We have a customer for a reception robot. They place machines in hospitals and bank halls, run them themselves and pay for every repair. They want a friendly figure in nurse's dress, with a head, two arms and a touch screen on its chest. It greets visitors, talks, prints a queue ticket and leads people to the right desk. It points, waves and nods. It doesn't have to grip, but a hand may carry a small flag of 0.2 kg. Plan for 120 a year.

It works indoors at 0.9 m/s, with 1:12 ramps and 10 mm door sills. Keep it within 600 mm wide, 500 deep and 1.6 m tall, and under 45 kg, so that two people can load it into a van. The screen's middle should be 900 to 1200 mm up, for people standing or in wheelchairs. It runs ten hours on a 37 V battery. Our dock has two contacts 60 mm apart, 105 mm above the floor, at 42 V and 3 A; the spare charger has a 5.5 x 2.1 barrel plug. Tickets are 58 mm wide. If someone hits the emergency stop or the power dies, it must stop within half a metre on the level and hold on a ramp. A 30 N press on any corner of the screen mustn't tip it. A short 20 N push on the palm of a hanging arm, or on top of the head, mustn't move the joint. No loose cables, and repairs on site with hand tools.

Aim for 5,000 euros to build, and no more than 30,000 for tooling. We have mills, lathes, a press brake, welding and an assembly bench. Our suppliers do casting, moulding, forming, printing, laser work, extrusion, gears, springs, plating, paint and circuit boards.

## Design

**What the hall asks of it**

I plan for 40 kg. A 1:12 ramp then pulls with 40 × 9.81 / 12 = 33 N. A 30 N press on the screen's top corner gives at most 29 N m about the rear castors. The palm's end hangs 428 mm below the shoulder and 211 mm below the elbow, so 20 N there asks 4.2 N m of the elbow and 8.4 N m of the shoulder (20 × 0.428 × cos 12°, with the droop of point 6).

**Standing, rolling and stopping**

1. *Two driven wheels and three castors.* They turn the robot on the spot. Four driven roller wheels would also do that, but add two motors to buy and repair. The 140 mm hub motors stand 350 mm apart and reach 136 rpm, or 1.0 m/s. Each has a brake that closes without power: 2 × 2.5 N m / 0.07 m = 71 N, twice the ramp's pull.

2. *Sprung trailing arms.* With rigid wheels, a front castor on a 10 mm sill would lift the tyres about 7 mm off the floor. So each wheel hangs on a 20 mm aluminium arm and can drop 14 mm. Forward drive presses the tyre down. A spring adds (109 − 63) mm × 0.63 N/mm = 29 N.

3. *The front castor runs 1 mm clear.* The robot stands on its tyres and the rear castors, which have 1 mm shims. The front one bears under braking.

**A body that opens for repair**

4. *One 40 × 40 aluminium column.* Load-bearing covers would save it, but then no cover could come off a standing robot. A welded frame needs a jig. The column joins the 4 mm steel base plate to the 4 mm waist plate. If its foot screws alone took the screen's 29 N m, each would carry 29 / (2 × 0.028) = 520 N, which M6 takes easily.

5. *Covers without moulds.* Injection moulds for covers this large would use up the tooling money. Large covers are vacuum-formed ABS, 3 mm thick. Small ones are sintered nylon, mostly 2.5 mm thick, which needs no tool.

**Arms that pass the screen**

6. *Shoulder axes that droop 12°, and a 10.1 inch screen.* A hanging elbow reaches in to about 140 mm from the middle. With the droop it has swung out to about 159 where it passes the screen, at 60 to 65°. A 13.3 inch screen, 312 mm wide, would leave 3 mm there and could nip a finger. This one is 256 mm wide, so its edge lies at 128 and about 30 mm stay free, more than the 25 of ISO 13854; level axes would leave 12. A bent forearm can still turn in front of the glass, so the control, which isn't in the model, must keep it 25 mm away.

7. *A geared shoulder with a clutch.* The servo gives 7.2 N m at most, which is less than 8.4. Gears of 24 and 40 teeth raise that to 12, and I limit the current to 8.5 N m. The wheel slips between two bronze washers: 2 × 0.1 × 2600 N × 0.019 m = 10 N m. A yanked arm therefore spares the teeth. An encoder on the shaft sees the slip.

8. *One turntable and one hinge, three times each.* Both arms and the neck use the same small servo, bearing cup, spindle and yoke, so the operator stocks one spare. The servo turns the spindle through a floating dog and takes no side load.

| Axis | Asked, N m | Rated / peak | What carries it |
|---|---|---|---|
| Wheel | 1.1 on the ramp | 3 / 8 | motor bearings, 15 mm axle |
| Shoulder | about 4 held out with 0.2 kg (estimate); 8.4 pushed | 5 / 8.5 | two 20 × 32 × 7 bearings, 8.6 / 0.022 = 390 N each from a sideways push |
| Arm twist | 4.2, elbow bent | 2.5 / 5 | two 25 × 37 × 7 bearings, 5.2 / 0.014 = 370 N each |
| Elbow | 4.2 | 2.5 / 5 | 2 mm steel yoke; idler bearing, 4.2 / 0.047 = 89 N |
| Neck turn | 20 N × 0.098 = 2.0 | 2.5 / 5 | as arm twist |
| Nod | 20 N × 0.23, plus head's weight = 4.8 | 2.5 / 5 | as elbow |

**Seeing, stopping and staying powered**

9. *A laser scanner at ankle height.* It looks out of a 30 mm slit over 270°. In the chest it would miss chair legs. Seven ultrasonic pairs cover glass and the way to the dock. Two downward sensors watch for stairs, but they sit only 125 mm ahead of the axle, and the robot needs 0.28 m to stop. Another sensor must see the floor's edge while it is still further than that from the front castors; its reach and delay have to be worked out.

10. *Two contacts in the stop.* Each drops its own drive relay. Wheels and servos go dead and the brakes close, while the computers stay on.

11. *A 37 V, 20.8 Ah pack, low behind the axle.* That is 77 W over ten hours. Computers, screen and scanner take 33 W of it, and the released brakes 20 W.

12. *Cables inside.* They rise beside the column and pass through the hollow shoulder shafts and spindles. The tail cover and the chest's back unplug at latching connectors.

Bought: hub motors with brakes, eight servos, encoders, bearings, castors, battery, converters, computers, display, scanner, sensors, printer and switches.

**Making**

- *Steel plates, tray, straps, yokes:* laser cut, some folded, zinc plated. Small units screw into threads in the plate.
- *Chest frame:* 3 mm 5052 aluminium, laser cut and folded round one thickness, with clinch nuts where covers and brackets come off.
- *Arm links:* 3 mm S355, folded round twice its thickness, with 2 mm ribs welded along both edges.
- *Swing arms, forks, housings, cups, spindles:* 6061 aluminium, milled or turned. The cup's two bearing seats need separate chuckings.
- *Shafts, gears, pins:* C45 steel, turned; gears hobbed.
- *Column:* 6063 profile, sawn, its ports tapped M6.
- *Skirt and chest:* formed ABS, split at the widest line, with 2° draft so that each half leaves its tool. The base shell and tail cover share one tool.
- *Screen bezel:* routed from ABS sheet.
- *Face, cap, hands, arm shells, belt:* sintered PA12, filled and painted.
- *Small pieces:* acetal spring guides, turned; bronze washers and foam, laser cut; brass contacts, turned; resin eyes, printed; FR4 boards, machine placed.

**Assembly**

1. Castors, forks and wheel arms go on the base plate; then battery tray, scanner, column, posts, springs and deck.
2. Hem plate with navigation computer, power board and converters; skirt halves.
3. Battery from behind; base shell from the front, tail cover from the back.
4. Waist plate with shoulder drives, printer, front plate and neck.
5. Chest front, screen, back plate with the second computer, chest back, belt.
6. Arms from the link outward, then head and cap.
7. Plug the power board through the skirt's hatch, close it, zero the joints and test the stop.

For service, each base cover comes off with four screws. The battery slides out after the tail cover and two strap screws. The belt's front is held by magnets, so paper is changed without tools.

**Check against the brief**

Not yet in the model that follows: the changes asked for below, and the further sensor for stairs. That sensor and the pair of front castors hold up its release, since each keeps someone from harm.

- Size: met, about 545 × 450 × 1427 mm with arms down, of 600 × 500 × 1600; up to 490 deep with the front castors moved.
- Mass: met by estimate, about 40 of 45 kg; to be weighed.
- Speed: met, 1.0 m/s against 0.9.
- Ramp: met, 86 N of rated drive and 71 N of brake against 33 N.
- Sill: to be tested. The tyres stay down, but a 25 mm radius castor needs 20/15 = 1.3 times its load to climb 10 mm, so it needs a run-up. After a halt there it may stick; if so, it needs larger castor wheels, and more room for them than is reckoned below.
- Screen height: met, 1053 mm, within 900 to 1200.
- Pointing, waving, nodding: met, with shoulder to 100°, elbow to 90°, nod ±15°.
- Ten hours: to be tested. Wheels, servos, sensors and converter losses have 77 − 53 = 24 W; their average must be worked out.
- Dock, plug and ticket width: met, at 60 and 105 mm, 5.5 x 2.1 and 58 mm.
- Stopping on the level: met in length, 1² / (2 × 71/40) = 0.28 m of 0.5. But the stop starts to tip it if its centre of mass lies above 43 / 71 = 0.61 m, or 0.49 m with arms out. The front castors moved as below raise these limits to 0.83 and 0.71 m; the centre's height is still to be calculated.
- Screen press: met, 29 N m against about 53 N m to tip it, with the castors turned inward.
- Palm and head push: to be tested. With the drives live the sums just hold, at 8.4 of 8.5, 4.2 of 5 and 4.8 of 5 N m, but the shoulder has almost nothing to spare, and its clutch slips sooner if friction falls below 0.085. Its current limit and clutch must be set higher, as far as the teeth bear; a nod that yields needs a stronger servo.
- 0.2 kg in the hand: met by estimate. The fixed fingers can't close on a flagstick, so an 8 mm stick stands in a hole almost 50 mm deep, which enters the palm above the thumb. The arm carries it with the elbow bent to 90° and turned outward, so that the stick is upright and clear of the screen.
- Hidden cables: met as routed; ties and sleeves aren't drawn yet.
- Hand tools: met for screwed and plugged parts, but the glued display, cameras, ultrasonic pairs, knee sensor and dock receiver need clips.
- Build cost and tooling: not costed; quotes for 120 a year must show whether it keeps to 5,000 and 30,000 euros. Formed and sintered covers, the sawn column and the repeated joint serve them.

Weak spots, all still open:

- About 40 N from behind at shoulder height tips it over the front castor (43 N m / 1.085 m), or 32 N with both arms held out (2 × 4 N m less). Two castors side by side, 40 mm further forward, must replace it, with the downward sensors moved clear of their wheels. Those wheels swing 48 mm round their pivots, to 214 mm ahead of the middle, and the base shell ends at 196, so its front and the seats of the ultrasonic pairs have to be reshaped first. The base plate ends at 174 and must grow too, since the castors' front screws come to 190. That gives (43 + 392 × 0.04) / 1.085 = 54 N, or 47 N with the arms out; pushes and runs at the sill must show whether it needs low ballast too.
- A 20 N push at the fingertips asks almost 10 N m of the shoulder and 5.5 of the elbow, more than their peaks, and the elbow has no clutch. It needs one, or gears proven against that push.
- The arms have no brakes, so a raised arm may sink after a stop. How fast must be worked out, and a brake added if it could trap a hand.

design.py (build123d, millimetres) builds the pieces and their assembly, and ends with product, the parts list, where each made piece names the folder of its shop programs. Its other words: bodies: what moves as one, the first standing still; joins: how the copies of a body hold; joints: a tree, each at 0 in the pose drawn; stops: copies that meet at the end of a range; couples: gears, screws, belts and cables; rolls: how it runs on the floor; springs: their two ends; cables: drawn only; order: each copy with the way it comes from, and how far; show: about six seconds of the product at work; along: threaded on before the wire is fixed; yearly: how many are made in a year; spec: the ratings, loads, sizes and flows of such a product; drives: what moves each axis; tools: tool points with their payload. Part 1 of 5:

FILE: design.py
"""Nurse-styled reception robot with a chest screen. z is up, the face looks along -y, its left arm is at +x."""

import math
from bisect import bisect
from contextlib import contextmanager
from functools import cache
from itertools import accumulate

from build123d import *


def pair(x, *rest):
    return [(-x, *rest), (x, *rest)]


def quad(x, y, x0=0, y0=0):
    return [(x0 + i * x, y0 + k * y) for i in (-1, 1) for k in (-1, 1)]


def polar(radius, degrees):
    return radius * math.cos(math.radians(degrees)), radius * math.sin(math.radians(degrees))


def circle_of(d, count, start=45):
    return [polar(d / 2, start + 360 * k / count) for k in range(count)]


def ears_of(size):
    """The screws of a case, one beside each end."""
    return pair(size[0] / 2 + 5, 0)


def both_sides(half):
    """A symmetric outline from its right half."""
    return half + [(-x, y) for x, y in half[::-1] if x]


# ---------------------------------------------------------------- axes
HEIGHT = 1427
WHEEL_D, WHEEL_W, TRACK, WHEEL_Y = 140, 45, 350, -30  # 5.5 inch hub motors
WHEEL_Z = WHEEL_D / 2
SHOULDER_X, SHOULDER_Z, DROOP = 149, 1085, 12  # the ring gap; its axis droops outward, so that a raised arm clears the screen
ARM_X, ELBOW_Z, WRIST_X, WRIST_Z = 176, 868, 152, 728
NOD_Z = 1197
SHOULDER_RANGE, TURN_RANGE, ELBOW_RANGE, NOD_RANGE = [-20, 100], [-45, 45], [0, 90], [-15, 15]

# ---------------------------------------------------------------- stock and threads
THIN, SHEET, PLATE = 2, 3, 4
WALL, FORMED_WALL, DRAFT = 2.5, 3, 2  # sintered covers; vacuum-formed covers and their draft
SEAM, GAP, GLUE, SLIP = 0.5, 2, 0.1, 0.3  # between fixed covers, between moving ones, a bond line, play in a sintered hole
PITCH = {2.5: 0.45, 3: 0.5, 4: 0.7, 5: 0.8, 6: 1}  # ISO 262, coarse
CLEAR = {2.2: 2.5, 2.5: 2.9, 2.9: 3.4, 3: 3.4, 4: 4.5, 5: 5.5, 6: 6.6}  # ISO 273, medium
PILOT = {2.2: 1.75, 2.9: 2.3}  # for thread-forming screws
PRESS, LEAD_IN = 0.02, 0.5  # a seat under its bearing or pin; the chamfer of a bore or slot
DOWEL_D, DOWEL_L, DOWEL_OUT, DOWEL_HOLE = 3, 8, 2.5, 3.1  # ISO 2338, pressed into one piece and sliding in the other
SINK = 2.24  # head of an ISO 10642 screw over its thread
CLINCH = {3: (4.2, 6.3, 1.5), 4: (5.4, 7.9, 2), 5: (6.4, 8.7, 2)}  # self-clinching nuts: hole, body, height
CIRCLIPS = {10: (9.6, 1, 1.8, 3.3), 20: (19, 1.2, 2.6, 4), 25: (23.9, 1.2, 3, 4.4)}  # DIN 471: groove, thickness, back, lug

# ---------------------------------------------------------------- skin
# A row is one level section: z, middle x, half width, front y, back y, y of the widest line, fullness of front and back (2: an ellipse).
BAND_Z, BAND_TOP, BAND_STEP, SHELL_Z, DECK_Z, HEM_Z = 26, 57, 15, 42, 178, 208
LOBE_PLAN = [(0, -184), (30, -185), (60, -189), (84, -195), (98, -196), (114, -194), (150, -182), (198, -151), (237, -109), (262, -62), (269, -26), (266, -6), (254, 7), (236, 14),
             (212, 22), (170, 31), (85, 36), (0, 36)]
LOBE_LEAN = [(10, -1.2), (SHELL_Z, 0.6), (64, 2.2), (98, 7), (130, 14.5), (155, 23), (DECK_Z, 33)]  # z, how far the wall has drawn in
LOBE_MID, LOBE_EDGE = -40, 8  # y that it draws in to; radius at the deck's rim
TAIL = [(z, 0, half, front, back, 0, 2, 2) for z, half, front, back in [
    (10, 228, -111, 249), (64, 224, -106, 245), (99, 221, -103, 240), (130, 217, -100, 232), (160, 211, -96, 221), (188, 201, -92, 205), (HEM_Z, 193, -89, 191), (225, 185, -86, 178)]]
SLIT_NOSE, SLIT_FIELD = -32, 270  # y of the wall behind the lidar; degrees that the slit leaves open
SONAR_Z, SONAR_D, SONAR_PITCH = 98, 22, 30
SONARS = [((0, -120), -90), ((140, -105), -58), ((-140, -105), -122), ((200, -27), -7), ((-200, -27), 187)]  # a point behind each pair, and its bearing
REAR_SONARS, BEACON_Z = [((58, 160), 72), ((-58, 160), 108)], 140  # they watch the way to the dock, and an infrared receiver finds its beacon
SKIRT_MID, SKIRT_TOP = -12, 816
SKIRT = [(z, 0, half, front, back, SKIRT_MID, 2.05, full) for z, half, front, back, full in [
    (185, 236, -158, 209, 1.7), (HEM_Z, 224, -152, 193, 1.7), (248, 204, -141, 165, 1.7), (278, 189, -132, 146, 1.7), (337, 160, -114, 112, 1.8), (397, 131, -96, 83, 1.9),
    (456, 105, -82, 65, 2), (492, 94, -75, 58, 2), (530, 88, -71, 55, 2.05), (570, 87, -70, 54, 2.05), (605, 92, -71, 56, 2.05), (665, 106, -73, 61, 2.05), (724, 118, -76, 66, 2.05),
    (775, 123, -77, 68, 2.05), (840, 123, -76, 68, 2.05)]]
KNEE_Z, KNEE_T, KNEE_HOLE = 492, 2.8, 18  # the sensor, and the raised trim that frames it
KNEE_TOP = [(0, 504), (22, 512), (55, 545), (74, 567), (88, 574)]
KNEE_BOTTOM = [(0, 480), (22, 491), (55, 530), (75, 555), (88, 563)]
HATCH_W, HATCH_H, HATCH_Z, HATCH_R, HATCH_LEDGE, HATCH_FRAME_T, HATCH_SCREW_IN = 140, 122, 311, 10, 8, 10, 12  # over the power board's plugs and fuses
BELT_MID, BELT_PLAY, SLOT_Z, SLOT_W, SLOT_H = -6, 0.7, 824, 76, 5
WAIST = [(760, 0, 122, -77, 68, SKIRT_MID, 2.05, 2.05), (SKIRT_TOP, 0, 123, -77, 68, SKIRT_MID, 2.05, 2.05), (850, 0, 117, -70, 66, -3, 2.1, 2.1), (885, 0, 109, -66, 64, 0, 2.1, 2.1)]
BELT_TOP = [(0, 857), (42, 857), (90, 873), (108, 875), (140, 875)]
BELT_BOTTOM = [(0, 773), (51, 773), (110, 806), (122, 810), (140, 810)]
CHEST_Z, CHEST_TOP = 850, 1158
CHEST = [(z, 0, half, front, back, 0, 2.1, 2.1) for z, half, front, back in [
    (825, 116, -69, 66), (CHEST_Z, 113, -68, 65), (875, 110, -66, 64), (902, 109, -66, 64), (932, 112, -69, 67), (962, 117, -74, 72), (992, 123, -77, 76), (1022, 134, -79, 79), (1050, 154, -79, 79),
    (1080, 176, -76, 76), (1105, 180, -69, 69), (1124, 163, -60, 60), (1138, 126, -52, 52), (1150, 80, -46, 46), (CHEST_TOP, 54, -42, 42), (1168, 42, -38, 38), (1185, 36, -35, 35)]]
EPAULET_IN, EPAULET_OUT, EPAULET_W, EPAULET_T, EPAULET_Z, EPAULET_SLOPE = 72, 154, 44, 7, 1156, 9
UPPER_ARM = [(z, x, half, -deep, deep, 0, 2.1, 2.1) for z, x, half, deep in [
    (904, 176, 34, 34), (935, 177, 36, 36), (965, 179, 38, 38), (1020, 180, 40, 40), (1050, 177, 44, 41), (1075, 169, 51, 43), (1095, 162, 52, 42), (1111, 157, 44, 34), (1121, 154, 30, 22), (1126, 153, 12, 9)]]
CUFF_Z, CUFF_FRONT, CUFF_TOP, CUFF_D, CUFF_SEAT = 904, 919, 936, (70, 75), 62.6
FOREARM = [(z, x, half, -half, half, 0, 2, 2) for z, x, half in [
    (WRIST_Z, WRIST_X, 21), (754, 157, 26), (784, 161, 30), (813, 167, 33), (843, 174, 34.5), (ELBOW_Z, ARM_X, 34), (882, ARM_X, 31), (892, ARM_X, 25.5)]]
PALM = [(z, x, half, front, back, (front + back) / 2, full, full) for z, x, half, front, back, full in [
    (657, 140, 11, -29, 33, 3.4), (675, 143, 13, -29, 32, 3), (692, 146, 14, -27, 28, 2.6), (702, 148, 13, -22, 22, 2.2), (712, 150, 10, -14, 14, 2)]]
WRIST_BALL, WRIST_BALL_Z, WRIST_GAP = 42, 716, 1.5
THENAR = [(z, x, half, front, back, (front + back) / 2, 2, 2) for z, x, half, front, back in [(676, 135, 10, -47, -24), (690, 138, 12, -44, -16), (705, 144, 13, -33, -6), (721, 150, 11, -16, 2)]]
FINGER_LINKS, THUMB_LINKS = [(0.42, 10), (0.3, 22), (0.28, 34)], [(0.55, 2), (0.45, 12)]  # each link: its share of the length, and how far it curls in; the knuckles are fixed
DIGITS = {"Finger": (59, 13.4, FINGER_LINKS, [-20, 9]), "Middle finger": (68, 13.6, FINGER_LINKS, [-5.5]), "Little finger": (43, 12.4, FINGER_LINKS, [23]),
          "Thumb": (35, 17, THUMB_LINKS, [-38.5])}  # length, thickness, links, and y of each
KNUCKLE_GAP, FINGER_TAPER, FINGER_PEG, FINGER_PEG_L = 1.5, 0.22, 7, 8
FLAG_D, FLAG_AT, FLAG_FLOOR = 8, (142, 693), 8  # a flagstick's hole: x and z, and y of its floor; it opens to the front, which looks up when the elbow is bent
COLLAR_D, COLLAR_TOP, COLLAR_FLARE, COLLAR_LOW, COLLAR_PAD = 66, 1187, 98, 1140, 12
HEAD_MID, HEAD_TOP, HEAD_MOUTH = 3, 1349, 78  # the seam, the rim under the cap, the opening round the collar
HEAD = [(z, 0, half, front, back, HEAD_MID, 2.1, 2.1) for z, half, front, back in [
    (1179, 31, -34, 33), (1190, 46, -50, 47), (1200, 57, -60, 58), (1220, 73, -74, 74), (1240, 85, -81, 85), (1270, 93, -86, 93), (1300, 95, -89, 96), (1325, 94, -90, 95), (HEAD_TOP, 91, -89, 91)]]
NOSE = [(z, 0, half, front, -70, -78, 1.7, 2) for z, half, front in [(1238, 3, -79.5), (1242, 8, -85), (1247, 9, -88), (1258, 8, -88), (1275, 6, -88), (1295, 4, -87.5)]]
MOUTH_Z, MOUTH_W, MOUTH_H = 1227, 33, 7
EYE_AT, EYE_YAW, EYE_DIP, EYE_W, EYE_H, EYE_T, EYE_DISH, EYE_FLANGE = (39, -74.5, 1288), 21, 6, 54, 62, 9, 5, 2
PUPIL_W, PUPIL_H, PUPIL_DROP, PUPIL_T, PUPIL_FLOOR = 24, 41, 4, 3.5, -7
EAR_Z, EAR_SEAT, EAR_D, EAR_DISC, EAR_HIGH, EAR_DOME = 1294, 88, 88, 56, 14, 19
CAP_Z, CAP_CAMERA_Z, CAMERA_D = 1345, 1355, 10
CAP = [(z, 0, half, front, back, (front + back) / 2, 2, 2) for z, half, front, back in [
    (CAP_Z, 98, -97, 99), (1365, 97.5, -96.5, 98.5), (1385, 96.5, -96, 96), (1395, 93, -95, 89), (1402, 86, -93, 74), (1408, 72, -89, 48), (1412, 50, -82, 10)]]
CROWN = [(z, 0, half, 2 - half, 2 + half, 2, 2, 2) for z, half in [(1375, 76), (1405, 73), (1417, 69), (1423, 60), (1426, 40), (HEIGHT, 14)]]
SCREEN_W, SCREEN_H, SCREEN_LEAN, SCREEN_Y, SCREEN_Z = 256, 196, 23, -134, 1053  # the middle of its glass; a wider one would leave a finger too little room beside a raised arm
BEZEL_T, BEZEL_RIM, GLASS_T, PANEL_W, PANEL_H = 8, 2.5, 2, 242, 174  # a 10.1 inch panel in its frame, 217 x 136 active
TAPE_T = 0.5  # of GLASS_T: the foam tape under the rim of the glass
POD_W, POD_H, POD_SLOT, POD_LENS, POD_V = 150, 22, (-32, 36, 10), 24, 111  # slot: x, length, height
COVER_BACK, COVER_W, COVER_H, COVER_V = -22, 220, 166, 3

# ---------------------------------------------------------------- chassis
BASE_Z, FRAME_DECK_Z, WAIST_Z, KNEE_FORMER_Z = 71, 157, 782, 466  # undersides of the plates
FLOOR = BASE_Z + PLATE
BASE_PLAN = [(0, -174), (145, -170), (205, -110), (151, -110), (151, -76), (118, -76), (118, -46), (92, -46), (92, -18), (118, -18), (118, 4), (151, 4), (151, 50), (204, 50), (189, 112),
             (158, 160), (118, 198), (70, 220), (0, 226)]
DECK_PLAN = [(0, -142), (68, -142), (88, -161), (112, -161), (151, -128), (203, -40), (199, 40), (190, 80), (140, 140), (80, 165), (0, 165)]
# It stands on its tyres and the rear castors, which are shimmed down to the floor; the front castor runs that much above it, and bears when the robot brakes or meets a sill.
CASTORS, CASTOR_BOLTS, CASTOR_TRAIL, CASTOR_D, CASTOR_H, CASTOR_SIZE = [(0, -126), *pair(85, 165)], 24, 23, 50, 70, 60
SHIM_T = BASE_Z - CASTOR_H
CASTOR_HOLES = [p for at in CASTORS for p in quad(CASTOR_BOLTS, CASTOR_BOLTS, *at)]
SWING_X, PIVOT_Y, PIVOT_Z, SWING_T, PIN_D, BUSH_D = 134, -122, 98, 20, 10, 12  # the arms trail, so that forward drive presses the tyres down
SWING_RANGE, DROOP_STOP_Y = 9, -84  # from its upper stop a tyre can drop 14 mm
AXLE_D, AXLE_FLATS, CLAMP_BOLTS, CLAMP_L, CLAMP_T = 15, 12, 16, 50, 10
AXLE_U, AXLE_V = PIVOT_Y - WHEEL_Y, WHEEL_Z - PIVOT_Z
SWING_TOP, SPRING_D, SPRING_WIRE, SPRING_COILS, SPRING_FREE, SPRING_SEAT = -4, 16, 1.3, 14, 109, 3  # 30 N over the axle: off its stop a tyre still bears 50 to 60 N
SPRING_Y, SPRING_Z = WHEEL_Y, PIVOT_Z + SWING_TOP - SPRING_SEAT
SPRING_FITTED = FRAME_DECK_Z - SPRING_SEAT - SPRING_Z
FORK_W, FORK_L, FORK_FLOOR, FORK_BOLTS, FORK_GAP = 34, 40, 8, 13, SWING_T + 2.2
FORK_HOLES = [p for k in (-1, 1) for p in pair(SWING_X, PIVOT_Y + k * FORK_BOLTS)]
POST_D, POSTS, HEM_POSTS = 12, [*pair(100, -149), *pair(106, 2), *pair(180, 68)], pair(82, 110)
BASE_SEAM, SHELL_BLOCK_H, SHELL_SCREWS = 20.5, 12, {-1: [(158, -146), (186, -118)], 1: [(171, 120), (185, 90)]}  # the base's covers slide off to front and back
BATTERY_W, BATTERY_L, BATTERY_H, BATTERY_Y, STRAP_X, STRAP_W, STRAP_FOOT = 190, 150, 72, 103, 80, 20, 13  # 80 cells
STRAP_HOLES = quad(STRAP_X, BATTERY_L / 2 + STRAP_FOOT, 0, BATTERY_Y)
LIDAR_Y, LIDAR_Z, LIDAR_D, LIDAR_HEAD, LIDAR_HOLE = -80, 118, 86, 72, 90
LIDAR_BOLTS, STAND_W, STAND_L, STAND_FEET = quad(24, 24), 80, 66, quad(51, 22)
BOX_X, BOX_Y, BOX_EARS = 86, -92, [(0, -38), (0, 38)]  # wheel driver and sensor controller
DROP_SENSORS, DROP_EARS, DROP_LENS = pair(62, -155), pair(16, 0), 12  # they look down through the base plate for a stair's edge
LOOM_CUT, TAIL_LOOM, BUTTON_LOOM = (27, 10), (-122, 118), (36, 1026)  # connectors in deck and back plate, at which the wired covers are unplugged
COLUMN, COLUMN_BOLTS, GROOVE_LIP = 40, quad(14, 14), 4.5  # 40 x 40 profile, slot 8
RISER_W, RISER_REACH, RISER_Z, RISER_BOLTS = 32, 44, 184, [(35, -8), (35, 8)]
RISER_HOLES = [p for x, y in RISER_BOLTS for p in pair(x, y)]
DUCTS, DUCT_W, DUCT_L = pair(60, 9), 24, 30  # the harness's ways through deck and hem
CHARGE_Z, CHARGE_PITCH, CHARGE_BOSS, CHARGE_BACK, SOCKET_D, SOCKET_BOSS = 105, 60, 20, -12, 11, 16
STANDOFF = 6  # under the boards
POWER_W, POWER_L, POWER_Y, POWER_HOLES = 140, 110, 84, quad(65, 50)
POWER_PLUGS = {"battery": (-62, 12), "wheels": (62, 12), "servos": (50, 46), "charge": (-44, 46), "logic": (-14, 46), "printer": (0, 46), "start": (-50, -48), "stop": (-8, -48),
               "status": (48, -48)}
HEAD_DUCT, NECK_DUCT, GROMMET_D, BATTERY_DUCT, POWER_GROMMET_D = (0, 33), (-44, -16), 14, (-92, 132), 25
SMALL_CONVERTER, BIG_CONVERTER = (56, 50, 22), (74, 74, 32)
CONVERTERS = {"Converter 24 V": ((140, -6), BIG_CONVERTER), "Converter 12 V": ((-132, -36), SMALL_CONVERTER), "Converter 5 V": ((-132, 24), SMALL_CONVERTER)}
IMU_Y, IMU_EARS = -98, pair(20, 0)
ITX, ITX_Z, ITX_Y, ITX_FEET = 170, 308, -26, pair(60, -42)
ITX_HOLES = [(x - ITX / 2, y - ITX / 2) for x, y in [(6.35, 10.16), (163.83, 33.02), (6.35, 165.1), (163.83, 165.1)]]  # Mini-ITX holes C, F, H and J
HEM_FRONT_SCREWS, HEM_BACK_SCREWS, HEM_BLOCK_H, SKIRT_SCREWS = pair(36, -130), pair(30, 156), 24, pair(16, 224)
WAIST_SCREWS = {-1: pair(62, -47), 1: pair(40, 49)}
PRINTER_EARS, WAIST_DUCT = pair(45, -48), (31, 84, 15)  # duct: y, length, width
PRINTER_W, PRINTER_Y, PRINTER_TOP, PAPER_DOOR_W = 78, (-62, 12), 63, 84  # a 58 x 50 roll goes in behind the belt's front

# ---------------------------------------------------------------- chest frame and shoulders
CHEEK, CHEST_HALF, FLANGE_HOLES, FLANGE_IN, FOOT_BOLTS = -37, 37, (0, 100, 195), 14, [(72, -20), (72, 20)]
NECK_PLATE_W, NECK_TAB, NECK_BOLTS = 124, 18, pair(53, 1104)
VESA, VESA_V, BRACKET_W, BRACKET_WEB, BRACKET_BOLTS, SCREEN_DUCT = 75, 6, 90, 88, [*pair(36, 1105), *pair(36, 988)], 26  # VESA 75
WINDOW_W, WINDOW_Z, WINDOW_TOP, WINDOW_R = 98, 976, 1117, 9
BEZEL_SCREWS = [p for v in (-92.5, 92.5) for p in (*pair(112, v), *pair(60, v))]
CHEST_SCREWS = {-1: [(26, 964, 40)], 1: [(30, 886, 30), (30, 1010, 45)]}  # x, z, length
SPOT_D, SPOT_DEEP, PAD_W, PAD_H = 10, 1, 80, 14
SERVO_BOARD_W, SERVO_BOARD_H, SERVO_BOARD_Z, SERVO_BOARD_HOLES, READER_EARS = 80, 66, 922, quad(35, 28), pair(42, 0)
SERVO_PLUGS = {"24 V": (0, -25), "link": (-18, 24), "left shoulder": (-26, 4), "right shoulder": (-13, 4), "left arm": (0, 4), "neck": (13, 4), "right arm": (26, 4)}
ARM_PC_Z, ARM_PC_HOLES, ARM_PC_WINDOW, LEAD_WINDOW, LEAD_WINDOW_Z, BELT_SCREWS = 947, quad(40, 43), 68, (56, 26), 859, pair(40, 833)
SPEAKER, SPEAKER_Y, SPEAKER_HOLES, SPEAKER_DUCT, GRILLE_SLOT, GRILLE_PITCH = (80, 32, 18), -104, pair(34, 0), (0, -68), (22, 4), 7  # it speaks from under the screen
MAGNET_X, MAGNET_Z, MAGNET_D, MAGNET_T = 108, 833, 10, 3
PANEL_Y, PANEL_Z, PANEL_SIZE, STOP_X, START_X, STOP_HOLE, START_HOLE = 83, 1066, (112, 50), -22, 32, 22.3, 19.2  # the buttons' flat
KEY_D, STOP_KEY, START_KEY = 3, 11.4, 9.3  # a notch beside each hole keeps its button from turning
MODULE, WHEEL_TEETH, PINION_TEETH, BACKLASH, GEAR_Z, GEAR_T = 1.5, 40, 24, 0.12, 12.5, 8
MESH = MODULE * (WHEEL_TEETH + PINION_TEETH) / 2
SHAFT_D, SHAFT_BORE, SHAFT_END, CLUTCH_D, CLUTCH_OUT, LINING_T, NUT_Z, NUT_T = 20, 12, -47, 25, 50, 1.5, 2.6, 3.5
HUB_D, HUB_FACE, HUB_SPIGOT, HUB_SPIGOT_L, LINK_W, LINK_DROP, LINK_BEND, RIB_DEEP = 44, 5, 16, 2.5, 32, 24, 2, 14  # S355 is bent round twice its thickness
HUB_BOLTS = [polar(14, angle) for angle in (45, 140, -140, -45)]  # uneven, so that the arm goes on one way only
SHOULDER_POSTS, SHOULDER_POST_D, SHOULDER_POST_SEAT = [(30, -24), (30, 24)], 10, -12.5
HOUSING_D, HOUSING_L, HOUSING_PILOT, HOUSING_FLANGE, HOUSING_PCD = 44, 40, 38, 58, 49
HOUSING_BOLTS, HOUSING_DOWEL, HOUSING_TURN = circle_of(HOUSING_PCD, 4), [(HOUSING_PCD / 2, 0)], {1: -90, -1: 0}  # its turn in the left and the right cheek
ENCODER_T, ENCODER_RING, ENCODER_PCD = 8, 28, 38  # on the shaft's inner end, past the clutch
ENCODER_BOLTS = [polar(ENCODER_PCD / 2, angle) for angle in (165, 285)]
BEARING_W, SHOULDER_SEAT, SHOULDER_SPAN, SHOULDER_NOTCH = 7, 32, 29, 85  # two 6804 bearings
SHOULDER_STOP_Z, SHOULDER_FLATS, CLUTCH_FLATS, FLATS_PLAY = -37.6, 17, 22, 0.3  # flats key the end stop, the encoder and the pressure plate
BIG_SERVO_BOLTS, PINION_BORE, PINION_HUB, PINION_Z, SET_SCREW_Z = quad(25, 13, 14), 10, 22, 2, 7
PINION_KEY, PINION_KEY_L, KEY_FLOOR, KEYWAY_TOP = 3, 16, 3.2, 6.4  # DIN 6885 on a 10 shaft

# ---------------------------------------------------------------- turntable and hinge: the same in both arms and the neck
SERVO_L, SERVO_W, SERVO_H, SERVO_END, HORN_D, HORN_T, IDLER_BOSS = 40, 20, 36, 10, 18, 4.5, 3.5
SERVO_BOLTS, HORN_BOLTS, SIDE_BOLT_X, SIDE_BOLT_BACK = quad(5.5, 6, 20.5), circle_of(12, 4), 9.5, 21
CUP_D, CUP_L, CUP_SEAT, CUP_SPAN, CUP_SIDE_Z, CUP_WINDOW, CUP_WINDOW_DEEP = 50, 38, 37, 21, 27.5, 59, 15  # two 6805 bearings
CUP_BOLTS, CUP_DOWELS = quad(6.5, 20.5), [(0, -22), (0, 22)]
SPINDLE_D, SPINDLE_BORE, SPINDLE_HEAD, SPINDLE_END, SPINDLE_L, CLEVIS_W = 25, 18, 40, 2, 67, 30
DOG_W, DOG_L, DOG_FINGER, DOG_PLAY, DOG_SLOT_Z, LEAD_SLOT, LEAD_SLOT_Z = 15, 22, 7, 0.2, 14, 8, 41  # open slots, in which the plugged leads are laid
HINGE, BALL_R, BALL_HALF, STEM_D, BALL_SCREW_Z, COVER_SCREW_Z = 77, 30, 21.5, 46, 19, -14  # from the plate to the hinge; the ball housing
YOKE_IN, YOKE_W, YOKE_BOLTS, IDLER_D = 32, 28, quad(9, 9), 10
YOKE_HALF, IDLER_SEAT = SERVO_H / 2 + HORN_T, IDLER_D - PRESS / 2
ARM_BOSSES, FOREARM_BOSSES, BOSS_D, WRIST_D, WRIST_L, WRIST_SCREW_Z = [(188, 1072), (186, 1004)], [(166, 808), (159, 768)], 9, 30, 22, 740
HEAD_PLATE_Z = NOD_Z + YOKE_IN + THIN
HEAD_SCREWS, CAP_SCREWS, CAP_SCREW_Z, MIC_Z, MIC_SCREWS, MIC_PORTS = quad(52, 24, 0, HEAD_MID), (50, 90, 130), 1355, 1414, circle_of(58, 3, 90), circle_of(44, 6, 0)
MIC_D, MIC_H, MIC_PORT_D, MIC_GASKET = 6, 3, 2, (37, 51)  # each microphone is sealed to a tube of its own
EYE_BOARD_W, EYE_BOARD_H, EYE_BOARD_Z, EYE_POSTS, EYE_PLUG, BOARD_T, BOARD_CORNER = 40, 58, -20, [(0, -24), (0, 24)], (12, 22), 1.6, 3


# ---------------------------------------------------------------- frames
UP, DOWN, FRONT, BACK, LEFT = (0, 0, 1), (0, 0, -1), (0, -1, 0), (0, 1, 0), (1, 0, 0)
COS, SIN = polar(1, DROOP)
# The left shoulder: z runs outward along its axis from the ring gap, x points down the cheek.
SHOULDER = Plane((SHOULDER_X, 0, SHOULDER_Z), x_dir=(-SIN, 0, -COS), z_dir=(COS, 0, -SIN))
CHEEK_FACE = SHOULDER.offset(CHEEK)
# The screen: z comes out of the glass, y runs up it.
SCREEN = Plane((0, SCREEN_Y, SCREEN_Z), x_dir=LEFT, z_dir=(0, -polar(1, SCREEN_LEAN)[0], polar(1, SCREEN_LEAN)[1]))
# The turntables: z runs from the plate through the cup, x along the servo.
TWIST = Plane((ARM_X, 0, ELBOW_Z + HINGE), x_dir=LEFT, z_dir=DOWN)
NECK = Plane((0, 0, NOD_Z - HINGE), x_dir=(-1, 0, 0), z_dir=UP)
FLANGE_BOLTS = [p for v in FLANGE_HOLES for at in [CHEEK_FACE.from_local_coords((v, 0, -FLANGE_IN))] for p in pair(at.X, at.Z)]


def eye_frame(side):
    x, y, z = EYE_AT
    return Plane(Pos(side * x, y, z) * Rot(Z=side * EYE_YAW) * Rot(X=90 + EYE_DIP))


def surface_frame(solid, inside, heading):
    """The plane that touches a solid where a level ray from inside leaves it; its x is level."""
    way = Vector(*polar(1, heading))
    point, normal = max(solid.find_intersection_points(Axis(inside, way)), key=lambda hit: hit[0].dot(way))
    return Plane(point, x_dir=Vector(UP).cross(normal), z_dir=normal)


# ---------------------------------------------------------------- lofted bodies
def eased(rows, count=240):
    """Many rows at even steps, on curves that pass through the given ones and never overshoot them."""
    steps = [math.hypot(b[0] - a[0], max(abs(v - u) for u, v in zip(a[1:5], b[1:5]))) for a, b in zip(rows, rows[1:])]
    rates = [[(v - u) / h for u, v in zip(a, b)] for a, b, h in zip(rows, rows[1:], steps)]
    slopes = [rates[0], *([2 * p * q / (p + q) if p * q > 0 else 0 for p, q in zip(a, b)] for a, b in zip(rates, rates[1:])), rates[-1]]
    marks, out = [0, *accumulate(steps)], []
    for i in range(count + 1):
        s = marks[-1] * i / count
        k = min(bisect(marks, s), len(steps)) - 1
        t, h = (s - marks[k]) / steps[k], steps[k]
        out.append([(1 + 2 * t) * (1 - t) ** 2 * a + t * (1 - t) ** 2 * h * p + t * t * (3 - 2 * t) * b + t * t * (t - 1) * h * q for a, b, p, q in zip(rows[k], rows[k + 1], slopes[k], slopes[k + 1])])
    return out


def between(fine, z):
    """The row at height z; past the ends the last slope runs on."""
    k = min(max(bisect(fine, [z]), 1), len(fine) - 1)
    a, b = fine[k - 1], fine[k]
    return [u + (v - u) * (z - a[0]) / (b[0] - a[0]) for u, v in zip(a, b)]


def inset(fine, z, wall):
    """The row at height z of the surface that lies wall inside the skin (outside, if negative)."""
    near = [(between(fine, z + up), across) for across, up in (polar(wall, a) for a in range(-88, 89, 4))]
    least = min if wall > 0 else max
    left, right = -least(r[2] - r[1] - d for r, d in near), least(r[1] + r[2] - d for r, d in near)
    return [z, (left + right) / 2, (right - left) / 2, -least(-r[3] - d for r, d in near), least(r[4] - d for r, d in near), *between(fine, z)[5:]]


def half_section(row, side, draft=0):
    """Thirteen points at even steps round the front (side -1) or back of a row, and the curve through them. It leans in from the widest line by the draft."""
    z, x, half, front, back, mid, *full = row
    deep, n, slope = (back if side > 0 else front) - mid, full[side > 0], math.tan(math.radians(draft))
    turns = [(math.copysign(abs(c) ** (2 / n), c), round(s, 9) ** (2 / n)) for c, s in (polar(1, 0.9 * k) for k in range(201))]
    fine = [Vector(x + (half - slope * abs(deep) * s) * c, mid + deep * s, z) for c, s in turns]
    run = [0, *accumulate((b - a).length for a, b in zip(fine, fine[1:]))]
    spots = [(bisect(run, s := run[-1] * k / 12) - 1, s) for k in range(1, 12)]
    points = [fine[0], *(fine[i] + (fine[i + 1] - fine[i]) * ((s - run[i]) / (run[i + 1] - run[i])) for i, s in spots), fine[-1]]
    ways = [Vector(-slope, way * side, 0).normalized() * (run[-1] / 12) for way in (1, -1)]
    return Edge.make_spline(points, ways, parameters=list(range(13)), scale=False)


def levels(rows, wall=0, roof=False, count=20):
    fine = eased(rows)
    if wall:
        low, high = rows[0][0] - 1, rows[-1][0] + (-wall if roof else 1)
        fine = eased([inset(fine, z, wall) for z in (low, *(r[0] for r in fine[2:-2:4] if r[0] < high - 0.3), high)])
    return fine[::len(fine) // count]


def body(rows, wall=0, roof=False, draft=0, count=20):
    """The smooth solid through the rows. With wall: the room inside it, which runs out of both ends, or stops under a roof."""
    return Solid.make_loft([Wire([half_section(row, side, draft) for side in (-1, 1)]) for row in levels(rows, wall, roof, count)])


SKIRT_SECTIONS, CHEST_SECTIONS = 24, 30


@cache
def skirt(wall=0):
    return body(SKIRT, wall, draft=DRAFT, count=SKIRT_SECTIONS)


@cache
def chest(wall=0):
    return body(CHEST, wall, draft=DRAFT, count=CHEST_SECTIONS)


def former_outline(z, play):
    """The outline of a plate that fits inside the skirt at height z."""
    row = inset(eased(SKIRT), z, FORMED_WALL + play)
    front, back = ([(p.X, p.Y) for p in half_section(row, side, DRAFT).positions([k / 12 for k in range(13)])] for side in (-1, 1))
    points = front + back[-2::-1]
    return Face(Wire([Edge.make_three_point_arc(*points[k:k + 3]) for k in range(0, 24, 2)][::-1])).faces()[0]


def lobe_outline(z, wall=0, drawn_in=0):
    fine = eased(LOBE_LEAN)
    lean, slope = between(fine, z)[1] + drawn_in, between(fine, z + 0.5)[1] - between(fine, z - 0.5)[1]
    wide, deep = max(x for x, _ in LOBE_PLAN), LOBE_MID - min(y for _, y in LOBE_PLAN)
    points = [Vector(x * (1 - lean / wide), LOBE_MID + (y - LOBE_MID) * (1 - lean / deep), z) for x, y in both_sides(LOBE_PLAN)]
    inward = [Vector(UP).cross((b - p).normalized() + (p - a).normalized()).normalized() for a, p, b in zip(points[-1:] + points, points, points[1:] + points)]
    points = [p + way * wall * math.hypot(1, slope) for p, way in zip(points, inward)]
    return points[len(LOBE_PLAN) - 1:] + points[:len(LOBE_PLAN) - 1]


def lobe_section(z, wall=0, drawn_in=0):
    plan = lobe_outline(SHELL_Z)
    marks = [0, *accumulate((b - a).length for a, b in zip(plan, plan[1:] + plan))]
    return Wire([Edge.make_spline(lobe_outline(z, wall, drawn_in), periodic=True, parameters=marks)])


@cache
def lobes(wall=0):
    """The front of the base as one solid, with the deck's rounded rim."""
    radius, low, top = LOBE_EDGE - 0.7 * wall, LOBE_LEAN[0][0], DECK_Z - wall
    side = [lobe_section(low + (top - radius - low) * k / 7, wall) for k in range(8)]
    rim = [lobe_section(top - radius + up, wall, radius - across) for across, up in (polar(radius, a) for a in (0, 20, 40, 60, 75, 90))]
    return Solid.make_loft(side).fuse(Solid.make_loft(rim))


@cache
def tail(wall=0):
    return body(TAIL, wall, count=10)


@cache
def base_form(wall=0):
    """Lobes and tail, with the wedge that rises behind the lidar."""
    def wedge(z, foot=0):
        back = wall - foot + (z - DECK_Z) * math.tan(math.radians(5))
        nose, apex, spread = SLIT_NOSE + back, LIDAR_Y + 1 + back * math.sqrt(2), math.tan(math.radians(180 - SLIT_FIELD / 2))
        return outline(both_sides([((nose - apex) * spread, nose), ((320 - apex) * spread, 320)]), 20 - back).outer_wire().moved(Pos(Z=z))

    sections = [wedge(DECK_Z - 20), wedge(HEM_Z + 30)] if wall else [wedge(DECK_Z - 2, 3), wedge(DECK_Z + 1), wedge(HEM_Z + 30)]
    return lobes(wall) + (tail(wall) & (slab(z=(0, DECK_Z - wall)) + Solid.make_loft(sections, ruled=True)))


@cache
def button_flat(wall=0):
    """The raised flat on the back that takes the stop and start buttons."""
    slope, deep = math.tan(math.radians(30)), 24
    at = lambda down: Plane((0, PANEL_Y - wall - down, PANEL_Z), x_dir=LEFT, z_dir=BACK)
    grown = lambda down: (wall + down) * slope - wall * math.hypot(1, slope)
    flat = Solid.make_loft([at(down) * outline(both_sides([(PANEL_SIZE[0] / 2 + grown(down), k * (PANEL_SIZE[1] / 2 + grown(down))) for k in (-1, 1)]), 20 + grown(down)).outer_wire() for down in (0, deep)])
    return flat.fillet(5 - wall, flat.faces().sort_by(Axis.Y)[-1].edges())


SONAR_FRAMES = [surface_frame(lobes(), (*at, SONAR_Z), heading) for at, heading in SONARS]
REAR_SONAR_FRAMES = [surface_frame(tail(), (*at, SONAR_Z), heading) for at, heading in REAR_SONARS]
CHARGE_FRAME, BEACON_FRAME = (surface_frame(tail(), (0, 100, z), 90) for z in (CHARGE_Z, BEACON_Z))
KNEE_FRAME = surface_frame(skirt(-GLUE - KNEE_T), (0, 0, KNEE_Z), -90)
SKIRT_SCREW_FRAMES, HATCH_SCREW_FRAMES = ([surface_frame(skirt(), (x, 0, z), 90).offset(0.03) for x, z in screws]
                                          for screws in (SKIRT_SCREWS, quad(HATCH_W / 2 - HATCH_SCREW_IN, HATCH_H / 2 - HATCH_SCREW_IN, 0, HATCH_Z)))
CAP_SCREW_FRAMES = [Plane((0, 1, CAP_SCREW_Z), z_dir=polar(1, a)).offset(CAP[0][2] - 0.8) for a in CAP_SCREWS]


def chest_seat(side, x, z):
    """y of the spot face under a screw of the chest's front (side -1) or back."""
    return round(surface_frame(chest(), (x, 0, z), 90 * side).origin.Y - side * SPOT_DEEP, 1)


# ---------------------------------------------------------------- plain features
def slab(x=(-500, 500), y=(-500, 500), z=(-100, 1500)):
    return Solid.make_box(abs(x[1] - x[0]), abs(y[1] - y[0]), abs(z[1] - z[0]), Plane((min(x), min(y), min(z))))


def side_of(y, side):
    """All that lies in front of a seam at y (side -1), or behind it."""
    return slab(y=(y + side * SEAM / 2, side * 500))


def rod(a, b, d, d_end=None):
    """A cylinder or cone from a to b."""
    a, b = Vector(a), Vector(b)
    plane = Plane(a, z_dir=b - a)
    return Solid.make_cylinder(d / 2, (b - a).length, plane) if d_end is None else Solid.make_cone(d / 2, d_end / 2, (b - a).length, plane)


def prism(plane, outline, low, high):
    return Solid.extrude(Face(Wire.make_polygon([plane.from_local_coords((x, y, low)) for x, y in outline])), plane.z_dir * (high - low))


def at_y(points, y, side):
    """Places on a wall at y, from their x and z; they look to the front (side -1) or to the back."""
    return [Plane((x, y, z), x_dir=LEFT, z_dir=(0, side, 0)).location for x, z in points]


def at_z(points, z=0, side=1, frame=Location()):
    """Places on a level face of a frame; they look up, or down (side -1)."""
    frame = frame.location if isinstance(frame, Plane) else frame
    return [frame * Pos(x, y, z) * Rot(X=90 - 90 * side) for x, y in points]


def radial(radius, z, *angles):
    return [Plane((*polar(radius, a), z), x_dir=UP, z_dir=polar(1, a)).location for a in angles]


def pegs(places, d, depth, over=0):
    """Cylinders that run depth in from each place, and start over above it."""
    return [rod((0, 0, over), (0, 0, -depth), d).moved(place) for place in places]


def drill(places, d, depth, over=0):
    add(pegs(places, d, depth, over), mode=Mode.SUBTRACT)


def tap(places, m, depth, over=0):
    """Blind threads, drilled three pitches deeper."""
    core, floor = round(m - PITCH[m], 1), depth + 3 * PITCH[m]
    drill(places, m, depth, over)
    drill(places, core, floor)
    add([rod((0, 0, -floor), (0, 0, -floor - 0.3 * core), core, 0).moved(place) for place in places], mode=Mode.SUBTRACT)


def countersink(places, m, depth):
    drill(places, CLEAR[m], depth)
    add([rod((0, 0, 0), (0, 0, -SINK * m / 2), SINK * m, 0).moved(place) for place in places], mode=Mode.SUBTRACT)


def lead_in(places, d):
    """Chamfers the mouths of bores."""
    add([rod((0, 0, 0), (0, 0, -LEAD_IN), d + 2 * LEAD_IN, d).moved(place) for place in places], mode=Mode.SUBTRACT)


def holes(points, d):
    """Round holes in the sketch at hand."""
    add([Face(Wire.make_circle(d / 2)).moved(Pos(*point)) for point in points], mode=Mode.SUBTRACT)


def outline(points, radius=0):
    """A polygon with rounded corners."""
    turn = sum(a[0] * b[1] - b[0] * a[1] for a, b in zip(points, points[1:] + points[:1]))
    face = Face(Wire.make_polygon(points if turn > 0 else points[::-1]))
    return face.fillet_2d(radius, face.vertices()) if radius else face


def turned(profile):
    """Adds the solid of revolution of an outline of (diameter, z)."""
    add(Solid.revolve(Face(Wire.make_polygon([(d / 2, 0, z) for d, z in profile])), 360, Axis.Z))


def bend(sheet, middle, heading, width, angle, t, radius=1):
    """Adds a bend of inner radius x t to the edge of a sheet that lies on that plane, and gives the flange's plane: y runs on from the bend. A positive angle folds up."""
    edge, lift = sheet.location * Pos(*middle) * Rot(Z=heading - 90), (radius + 1) * t if angle > 0 else -radius * t
    cut = Face(Wire.make_polygon([(-width / 2, 0, 0), (width / 2, 0, 0), (width / 2, 0, t), (-width / 2, 0, t)]))
    add(Solid.revolve(cut, abs(angle), Axis((0, 0, lift), (math.copysign(1, angle), 0, 0))).moved(edge))
    return Plane(edge * Pos(0, 0, lift) * Rot(X=angle) * Pos(0, 0, -lift))


def flange(plane, width, length, t, corner=0):
    """Adds a plain flange after a bend."""
    face = outline([(-width / 2, 0), (width / 2, 0), (width / 2, length), (-width / 2, length)])
    face = face.fillet_2d(corner, face.vertices().sort_by(Axis.Y)[2:]) if corner else face
    add(Solid.extrude(face, (0, 0, t)).moved(plane.location))


def gear_outline(teeth, turn=0):
    """Involute teeth of 20 degrees; a tooth lies on +x before the turn."""
    pitch = MODULE * teeth / 2
    base, tip, root = pitch * math.cos(math.radians(20)), pitch + MODULE, pitch - 1.25 * MODULE
    involute = lambda r: math.degrees(math.tan(a := math.acos(min(base / r, 1))) - a)
    half = lambda r: 90 / teeth - math.degrees(BACKLASH / 2 / pitch) + involute(pitch) - involute(r)
    start, edges = max(base, root), []
    for k in range(teeth):
        middle = turn + 360 * k / teeth
        for way in (-1, 1):
            edges.append(Edge.make_three_point_arc(*(polar(r, middle + way * half(r)) for r in (start, pitch - 0.2, tip))))
            if start > root:
                edges.append(Edge.make_line(*(polar(r, middle + way * half(start)) for r in (root, start))))
        edges.append(Edge.make_three_point_arc(*(polar(tip, middle + way * half(tip)) for way in (-1, 0, 1))))
        edges.append(Edge.make_three_point_arc(*(polar(root, middle + a) for a in (half(start), 180 / teeth, 360 / teeth - half(start)))))
    face = Face(Wire.combine(edges)[0])
    return face if face.normal_at().Z > 0 else -face


# ---------------------------------------------------------------- chassis
def make_base_plate():
    with BuildPart() as plate:
        with BuildSketch():
            add(outline(both_sides(BASE_PLAN[1:]), 6))
            holes(POSTS + FORK_HOLES + COLUMN_BOLTS, CLEAR[6])
            holes(CASTOR_HOLES, 5)
            holes(DROP_SENSORS, DROP_LENS + 1)
            holes([(x + ear, y) for x, y in DROP_SENSORS for ear, _ in DROP_EARS], 3)
            holes([p for x, y in SHELL_SCREWS[-1] + SHELL_SCREWS[1] for p in pair(x, y)], 4)
            holes(STRAP_HOLES + [(x, LIDAR_Y + y) for x, y in STAND_FEET] + [p for _, y in BOX_EARS for p in pair(BOX_X, BOX_Y + y)], 4)
        extrude(amount=PLATE)
    return plate.part


def make_castor_shim():
    with BuildPart() as shim:
        with BuildSketch():
            RectangleRounded(CASTOR_SIZE, CASTOR_SIZE, 5)
            holes(quad(CASTOR_BOLTS, CASTOR_BOLTS), CLEAR[6])
            with Locations((0, CASTOR_SIZE / 2)):  # room for the tip of the battery strap's screw
                RectangleRounded(18, 16, 3, mode=Mode.SUBTRACT)
        extrude(amount=SHIM_T)
    return shim.part


def make_deck_plate():
    with BuildPart() as plate:
        with BuildSketch():
            add(outline(both_sides(DECK_PLAN[1:]), 10))
            Rectangle(COLUMN + 1, COLUMN + 1, mode=Mode.SUBTRACT)
            with Locations(*DUCTS):
                RectangleRounded(DUCT_W, DUCT_L, 6, mode=Mode.SUBTRACT)
            with Locations((0, LIDAR_Y - 100)):  # the lidar comes out to the front
                SlotCenterToCenter(200, LIDAR_HOLE, rotation=90, mode=Mode.SUBTRACT)
            with Locations(TAIL_LOOM):
                Rectangle(*LOOM_CUT, mode=Mode.SUBTRACT)
            holes(POSTS + HEM_POSTS, CLEAR[6])
            holes(RISER_HOLES + pair(SWING_X, SPRING_Y), CLEAR[5])
        extrude(amount=SHEET)
    return plate.part


def post(length):
    with BuildPart() as bar:
        turned([(0, 0), (POST_D - 1, 0), (POST_D, 0.5), (POST_D, length - 0.5), (POST_D - 1, length), (0, length)])
        tap(at_z([(0, 0)], length) + at_z([(0, 0)], 0, -1), 6, 12)
    return bar.part


def make_deck_post():
    return post(FRAME_DECK_Z - FLOOR)


def make_hem_post():
    return post(HEM_Z - FRAME_DECK_Z - SHEET)


SWING_UNDER, NOTCH_TOP, NOTCH_W = AXLE_V - AXLE_FLATS / 2 + SEAM, AXLE_V + AXLE_FLATS / 2, AXLE_D + 0.2  # the notch takes the hub motor's axle by its flats
SWING_SIDE = [(12, 12), (12, -11), (-50, -11), (AXLE_U + CLAMP_L / 2, SWING_UNDER), (AXLE_U - CLAMP_L / 2, SWING_UNDER), (AXLE_U - CLAMP_L / 2, SWING_TOP), (-76, SWING_TOP),
              (-50, 12)]  # about the pivot


def make_swing_arm():
    with BuildPart() as arm:
        with BuildSketch():
            add(outline(SWING_SIDE, 6))
            with Locations((AXLE_U, NOTCH_TOP)):
                RectangleRounded(NOTCH_W, 30, 3, align=(Align.CENTER, Align.MAX), mode=Mode.SUBTRACT)
            holes([(0, 0)], BUSH_D)
        extrude(amount=SWING_T / 2, both=True)
        tap(at_y([(AXLE_U + x, 0) for x, in pair(CLAMP_BOLTS)], SWING_UNDER, -1), 6, 17)
        drill(at_y([(AXLE_U, 0)], SWING_TOP, 1), SPRING_D + 0.5, SPRING_SEAT)
        lead_in(at_z([(0, 0)], SWING_T / 2) + at_z([(0, 0)], -SWING_T / 2, -1), BUSH_D)
    return arm.part


def make_axle_cap():
    with BuildPart() as cap:
        Box(CLAMP_L, SWING_T, CLAMP_T, align=(Align.CENTER, Align.CENTER, Align.MIN))
        drill(at_z(pair(CLAMP_BOLTS, 0), CLAMP_T), CLEAR[6], CLAMP_T)
    return cap.part


def make_pivot_fork():
    high = PIVOT_Z - FLOOR + 12
    with BuildPart() as fork:
        Box(FORK_W, FORK_L, high, align=(Align.CENTER, Align.CENTER, Align.MIN))
        with Locations((0, 0, FORK_FLOOR)):
            Box(FORK_GAP, FORK_L, high, align=(Align.CENTER, Align.CENTER, Align.MIN), mode=Mode.SUBTRACT)
        chamfer([edge for edge in fork.edges().filter_by(Axis.Y).group_by(Axis.Z)[-1] if abs(edge.center().X) < FORK_W / 2 - 1], 2 * LEAD_IN)
        drill(radial(FORK_W / 2, PIVOT_Z - FLOOR, 0), PIN_D, FORK_W)
        lead_in(radial(FORK_W / 2, PIVOT_Z - FLOOR, 0, 180), PIN_D)
        drill(at_z([(0, -FORK_BOLTS), (0, FORK_BOLTS)], 0, -1), 6, FORK_FLOOR)
    return fork.part


def make_pivot_pin():
    d, groove, seat = PIN_D - 0.04, CIRCLIPS[PIN_D][0], FORK_W / 2 + 0.05  # grooves for DIN 471 circlips
    half = [(d, seat), (groove, seat), (groove, seat + 1.1), (d, seat + 1.1), (d, seat + 2.5), (d - 1, seat + 3), (0, seat + 3)]
    with BuildPart() as pin:
        turned([(d, -z) for d, z in half[::-1]] + half)
    return pin.part


def make_wheel_spring():
    with BuildPart() as spring:
        turned([(SPRING_D - 2 * SPRING_WIRE, 0), (SPRING_D, 0), (SPRING_D, SPRING_FITTED), (SPRING_D - 2 * SPRING_WIRE, SPRING_FITTED)])
    return spring.part


GUIDE_D, GUIDE_FLANGE = 11, 22
GUIDE_L = FRAME_DECK_Z - SPRING_Z  # its tip is the swing arm's upper stop, on which the robot stands


def make_spring_guide():
    with BuildPart() as guide:
        turned([(0, 0), (GUIDE_FLANGE, 0), (GUIDE_FLANGE, -SPRING_SEAT), (GUIDE_D, -SPRING_SEAT), (GUIDE_D, 1 - GUIDE_L), (GUIDE_D - 2, -GUIDE_L), (0, -GUIDE_L)])
        tap(at_z([(0, 0)]), 5, 15)
    return guide.part


def make_battery_tray():
    wide, long = BATTERY_W / 2 + SEAM - THIN, BATTERY_L / 2 + STRAP_FOOT + 8
    with BuildPart() as tray:
        with BuildSketch():
            Rectangle(2 * wide, BATTERY_L - 20)
            with Locations(*pair(STRAP_X, 0)):
                RectangleRounded(STRAP_W, 2 * long, 4)
            with Locations(*pair(38, 0)):
                RectangleRounded(56, 100, 10, mode=Mode.SUBTRACT)
            holes([(x, y - BATTERY_Y) for x, y in STRAP_HOLES], CLEAR[4])
        extrude(amount=THIN)
        for side in (-1, 1):
            flange(bend(Plane.XY, (side * wide, 0), 90 - 90 * side, BATTERY_L - 20, 90, THIN), BATTERY_L - 20, 28, THIN, 6)
    return tray.part


FOAM_T, FOAM_GAP, STRAP_LIP = 3, 2, 22  # a pad under each strap's lip is squeezed by a third


def hat(width, length, high, foot, t):
    """Adds a hat section along y: its crown is width across outside and lies with its top at z = high, its feet stand on z = 0."""
    crown = Plane.XY.offset(high - t)
    add(slab((2 * t - width / 2, width / 2 - 2 * t), (-length / 2, length / 2), (high - t, high)))
    for side in (-1, 1):
        leg = bend(crown, (side * (width / 2 - 2 * t), 0), 90 - 90 * side, length, -90, t)
        flange(leg, length, high - 4 * t, t)
        flange(bend(leg, (0, high - 4 * t), 90, length, 90, t), length, foot, t, 4)

def make_battery_strap():
    """A Z that hooks over one end of the battery; with the rear pair off, the battery slides out."""
    edge, high = BATTERY_L / 2 + SEAM - THIN, BATTERY_H + FOAM_GAP + THIN
    with BuildPart() as strap:
        add(slab((edge - STRAP_LIP, edge), (-STRAP_W / 2, STRAP_W / 2), (high - THIN, high)))
        leg = bend(Plane.XY.offset(high - THIN), (edge, 0), 0, STRAP_W, -90, THIN)
        flange(leg, STRAP_W, high - 4 * THIN, THIN)
        flange(bend(leg, (0, high - 4 * THIN), 90, STRAP_W, 90, THIN), STRAP_W, 16, THIN, 4)
        drill(at_z([(BATTERY_L / 2 + STRAP_FOOT, 0)], THIN), CLEAR[4], THIN)
    return strap.part


def make_strap_pad():
    with BuildPart() as pad:
        with BuildSketch():
            RectangleRounded(STRAP_LIP - 6, STRAP_W - 2, 3)
        extrude(amount=FOAM_T)
    return pad.part


def make_lidar_stand():
    with BuildPart() as stand:
        hat(STAND_W, STAND_L, LIDAR_Z - FLOOR, 16, THIN)
        drill(at_z(STAND_FEET, THIN), CLEAR[4], THIN)
        drill(at_z(LIDAR_BOLTS, LIDAR_Z - FLOOR), CLEAR[4], THIN)
    return stand.part


def column_section():
    """The outline of the 40 x 40 profile with its four slots."""
    face, lip = COLUMN / 2, COLUMN / 2 - GROOVE_LIP
    half = [(face, face - 1.5), (face, 4.1), (lip, 4.1), (lip, 8), (lip - 4.2, 8), (7.8, 4)]
    side = half + [(x, -y) for x, y in half[::-1]]
    return [p for x_way, y_way in ((1, 0), (0, -1), (-1, 0), (0, 1)) for p in ((x * x_way - y * y_way, x * y_way + y * x_way) for x, y in side)]


COLUMN_BORE, COLUMN_PORT = 6.8, 5


def make_column():
    with BuildPart() as column:
        with BuildSketch():
            add(outline(column_section()))
            holes([(0, 0)], COLUMN_BORE)
            holes(COLUMN_BOLTS, COLUMN_PORT)
        extrude(amount=WAIST_Z - FLOOR)
        drill(at_z(COLUMN_BOLTS, WAIST_Z - FLOOR) + at_z(COLUMN_BOLTS, 0, -1), 6, 16)
    return column.part


def make_riser():
    low, web = FRAME_DECK_Z + SHEET, Plane((COLUMN / 2, 0, 0), x_dir=BACK, z_dir=LEFT)
    high = HEM_Z - low
    with BuildPart() as riser:
        with BuildSketch(web):
            with Locations((0, high / 2)):
                Rectangle(RISER_W, high - 4 * SHEET)
            holes([(0, RISER_Z - low)], CLEAR[6])
        extrude(amount=SHEET)
        for v, heading in ((2 * SHEET, -90), (high - 2 * SHEET, 90)):
            flange(bend(web, (0, v), heading, RISER_W, 90, SHEET), RISER_W, RISER_REACH - COLUMN / 2 - 2 * SHEET, SHEET, 3)
        drill(at_z(RISER_BOLTS, high), CLINCH[5][0], high)
    return riser.part


HEM_EDGE_BREAK = 0.3  # the mill breaks the lower edge, which a hand reaches through the lidar's slit; it is drawn square


def make_hem_plate():
    with BuildPart() as plate:
        with BuildSketch():
            add(former_outline(HEM_Z + SHEET, 1.5))
            Rectangle(COLUMN + 1, COLUMN + 1, mode=Mode.SUBTRACT)
            with Locations(*DUCTS):
                RectangleRounded(DUCT_W, DUCT_L, 6, mode=Mode.SUBTRACT)
            holes([BATTERY_DUCT], POWER_GROMMET_D)
            holes(HEM_POSTS, CLEAR[6])
            holes(RISER_HOLES, CLEAR[5])
            holes(HEM_FRONT_SCREWS + HEM_BACK_SCREWS, CLEAR[2.9])
            holes(ITX_FEET, 3)
            holes([(x, POWER_Y + y) for x, y in POWER_HOLES] + [(x, IMU_Y) for x, _ in IMU_EARS], 3)
            holes([(x + ear, y) for (x, y), size in CONVERTERS.values() for ear, _ in ears_of(size)], 3)
        extrude(amount=SHEET, dir=UP)
    return plate.part


def make_computer_plate():
    wide, low = ITX + 4, HEM_Z + SHEET
    wall, high = Plane((0, ITX_Y + SHEET, 0), x_dir=LEFT, z_dir=FRONT), ITX_Z + ITX / 2 + 3 - low
    with BuildPart() as plate:
        with BuildSketch(wall) as flat:
            add(outline([(-wide / 2, 2 * SHEET), (wide / 2, 2 * SHEET), (wide / 2, high), (-wide / 2, high)]))
            fillet(flat.vertices().group_by(Axis.Y)[-1], 6)
            with Locations((0, ITX_Z - low)):
                RectangleRounded(120, 120, 12, mode=Mode.SUBTRACT)
            holes([(x, ITX_Z - low + z) for x, z in ITX_HOLES], 3)
        extrude(amount=SHEET)
        flange(bend(wall, (0, 2 * SHEET), -90, wide, 90, SHEET), wide, 22, SHEET, 6)
        drill(at_z(ITX_FEET, SHEET), CLEAR[3], SHEET)
    return plate.part


FORMER_BOLT_Z, FORMER_DUCTS = 20, pair(36, 30)


def make_knee_former():
    root = COLUMN / 2 + 2 * SHEET
    with BuildPart() as former:
        with BuildSketch():
            add(former_outline(KNEE_FORMER_Z + SHEET, 1))
            add(outline([(-COLUMN / 2 - 0.5, -200), (COLUMN / 2 + 0.5, -200), (COLUMN / 2 + 0.5, root + 3), (-COLUMN / 2 - 0.5, root + 3)]), mode=Mode.SUBTRACT)
            add(outline([(-15, root), (15, root), (15, root + 4), (-15, root + 4)]))
            holes(FORMER_DUCTS, 24)
        extrude(amount=SHEET, dir=UP)
        flange(bend(Plane.XY, (0, root), -90, 30, 90, SHEET), 30, 24, SHEET, 5)
        drill(at_y([(0, FORMER_BOLT_Z)], COLUMN / 2 + SHEET, 1), CLEAR[6], SHEET)
    return former.part


def make_waist_plate():
    with BuildPart() as plate:
        with BuildSketch():
            add(former_outline(WAIST_Z, 2.5))
            with Locations((0, WAIST_DUCT[0])):
                SlotOverall(*WAIST_DUCT[1:], mode=Mode.SUBTRACT)
            holes(COLUMN_BOLTS, CLEAR[6])
            holes([p for x, y in FOOT_BOLTS for p in pair(x, y)], CLEAR[5])
            holes(WAIST_SCREWS[-1] + WAIST_SCREWS[1], CLEAR[2.9])
            holes(PRINTER_EARS, 3)
        extrude(amount=PLATE, dir=UP)
    return plate.part


# ---------------------------------------------------------------- chest frame
def make_cheek():
    """About the shoulder's axis on its outer face; x runs down to the foot."""
    inner, half = Plane.XY.offset(-SHEET), CHEST_HALF - 2 * SHEET
    foot = (CHEEK_FACE.origin.Z - SHEET * SIN - WAIST_Z - PLATE - 2 * SHEET) / COS
    top, low = FLANGE_HOLES[0] - 10, FLANGE_HOLES[-1] + 14
    with BuildPart() as cheek:
        with BuildSketch(inner) as flat:
            add(outline([(-half, -half), (foot, -half), (foot, half), (-half, half)]))
            fillet(flat.vertices().group_by(Axis.X)[0], 16)
            with Locations(*[(v, side * half) for v in (top - 2, low + 2) for side in (-1, 1)]):  # bend reliefs
                Rectangle(4, 4, mode=Mode.SUBTRACT)
            with Locations((185, 0)):
                SlotOverall(140, 26, mode=Mode.SUBTRACT)
            holes([(0, 0)], HOUSING_PILOT + 0.2)
            holes(HOUSING_BOLTS, CLEAR[4])
            holes([polar(HOUSING_PCD / 2, turn) for turn in HOUSING_TURN.values()], DOWEL_HOLE)
            holes(SHOULDER_POSTS, CLINCH[3][0])
            holes([(MESH, 0)], 14)
            holes([(MESH + x, y) for x, y in BIG_SERVO_BOLTS], CLEAR[3])
        extrude(amount=SHEET)
        for side in (-1, 1):
            flange(bend(inner, ((top + low) / 2, side * half), 90 * side, low - top, -90, SHEET), low - top, 17, SHEET, 4)
            drill(at_y([(v, -FLANGE_IN) for v in FLANGE_HOLES], side * CHEST_HALF, side), CLINCH[4][0], SHEET)
        flange(bend(inner, (foot, 0), 0, 2 * half, 90 + DROOP, SHEET), 2 * half, 30, SHEET, 5)
        drill(at_z(FOOT_BOLTS, WAIST_Z + PLATE + SHEET, 1, CHEEK_FACE.location.inverse()), CLINCH[5][0], SHEET)
    return cheek.part


def chest_plate_outline(low, top):
    """It follows the cheeks' flanges; x and z are the product's."""
    edge = lambda z: CHEEK_FACE.origin.X - (CHEEK_FACE.origin.Z - z) * SIN / COS - 4
    return [(edge(low), low), (edge(top), top)]


def make_front_plate():
    with BuildPart() as plate:
        with BuildSketch():
            add(outline(both_sides(chest_plate_outline(882, 1108) + [(NECK_PLATE_W / 2, 1114)]), 5))
            holes(FLANGE_BOLTS + NECK_BOLTS + BRACKET_BOLTS, CLEAR[4])
            holes([(0, 1046)], 60)
            holes([p for x, z, _ in CHEST_SCREWS[-1] for p in pair(x, z)], CLINCH[4][0])
            holes([(x, SERVO_BOARD_Z + z) for x, z in SERVO_BOARD_HOLES + READER_EARS], 3)
        extrude(amount=SHEET)
    return plate.part
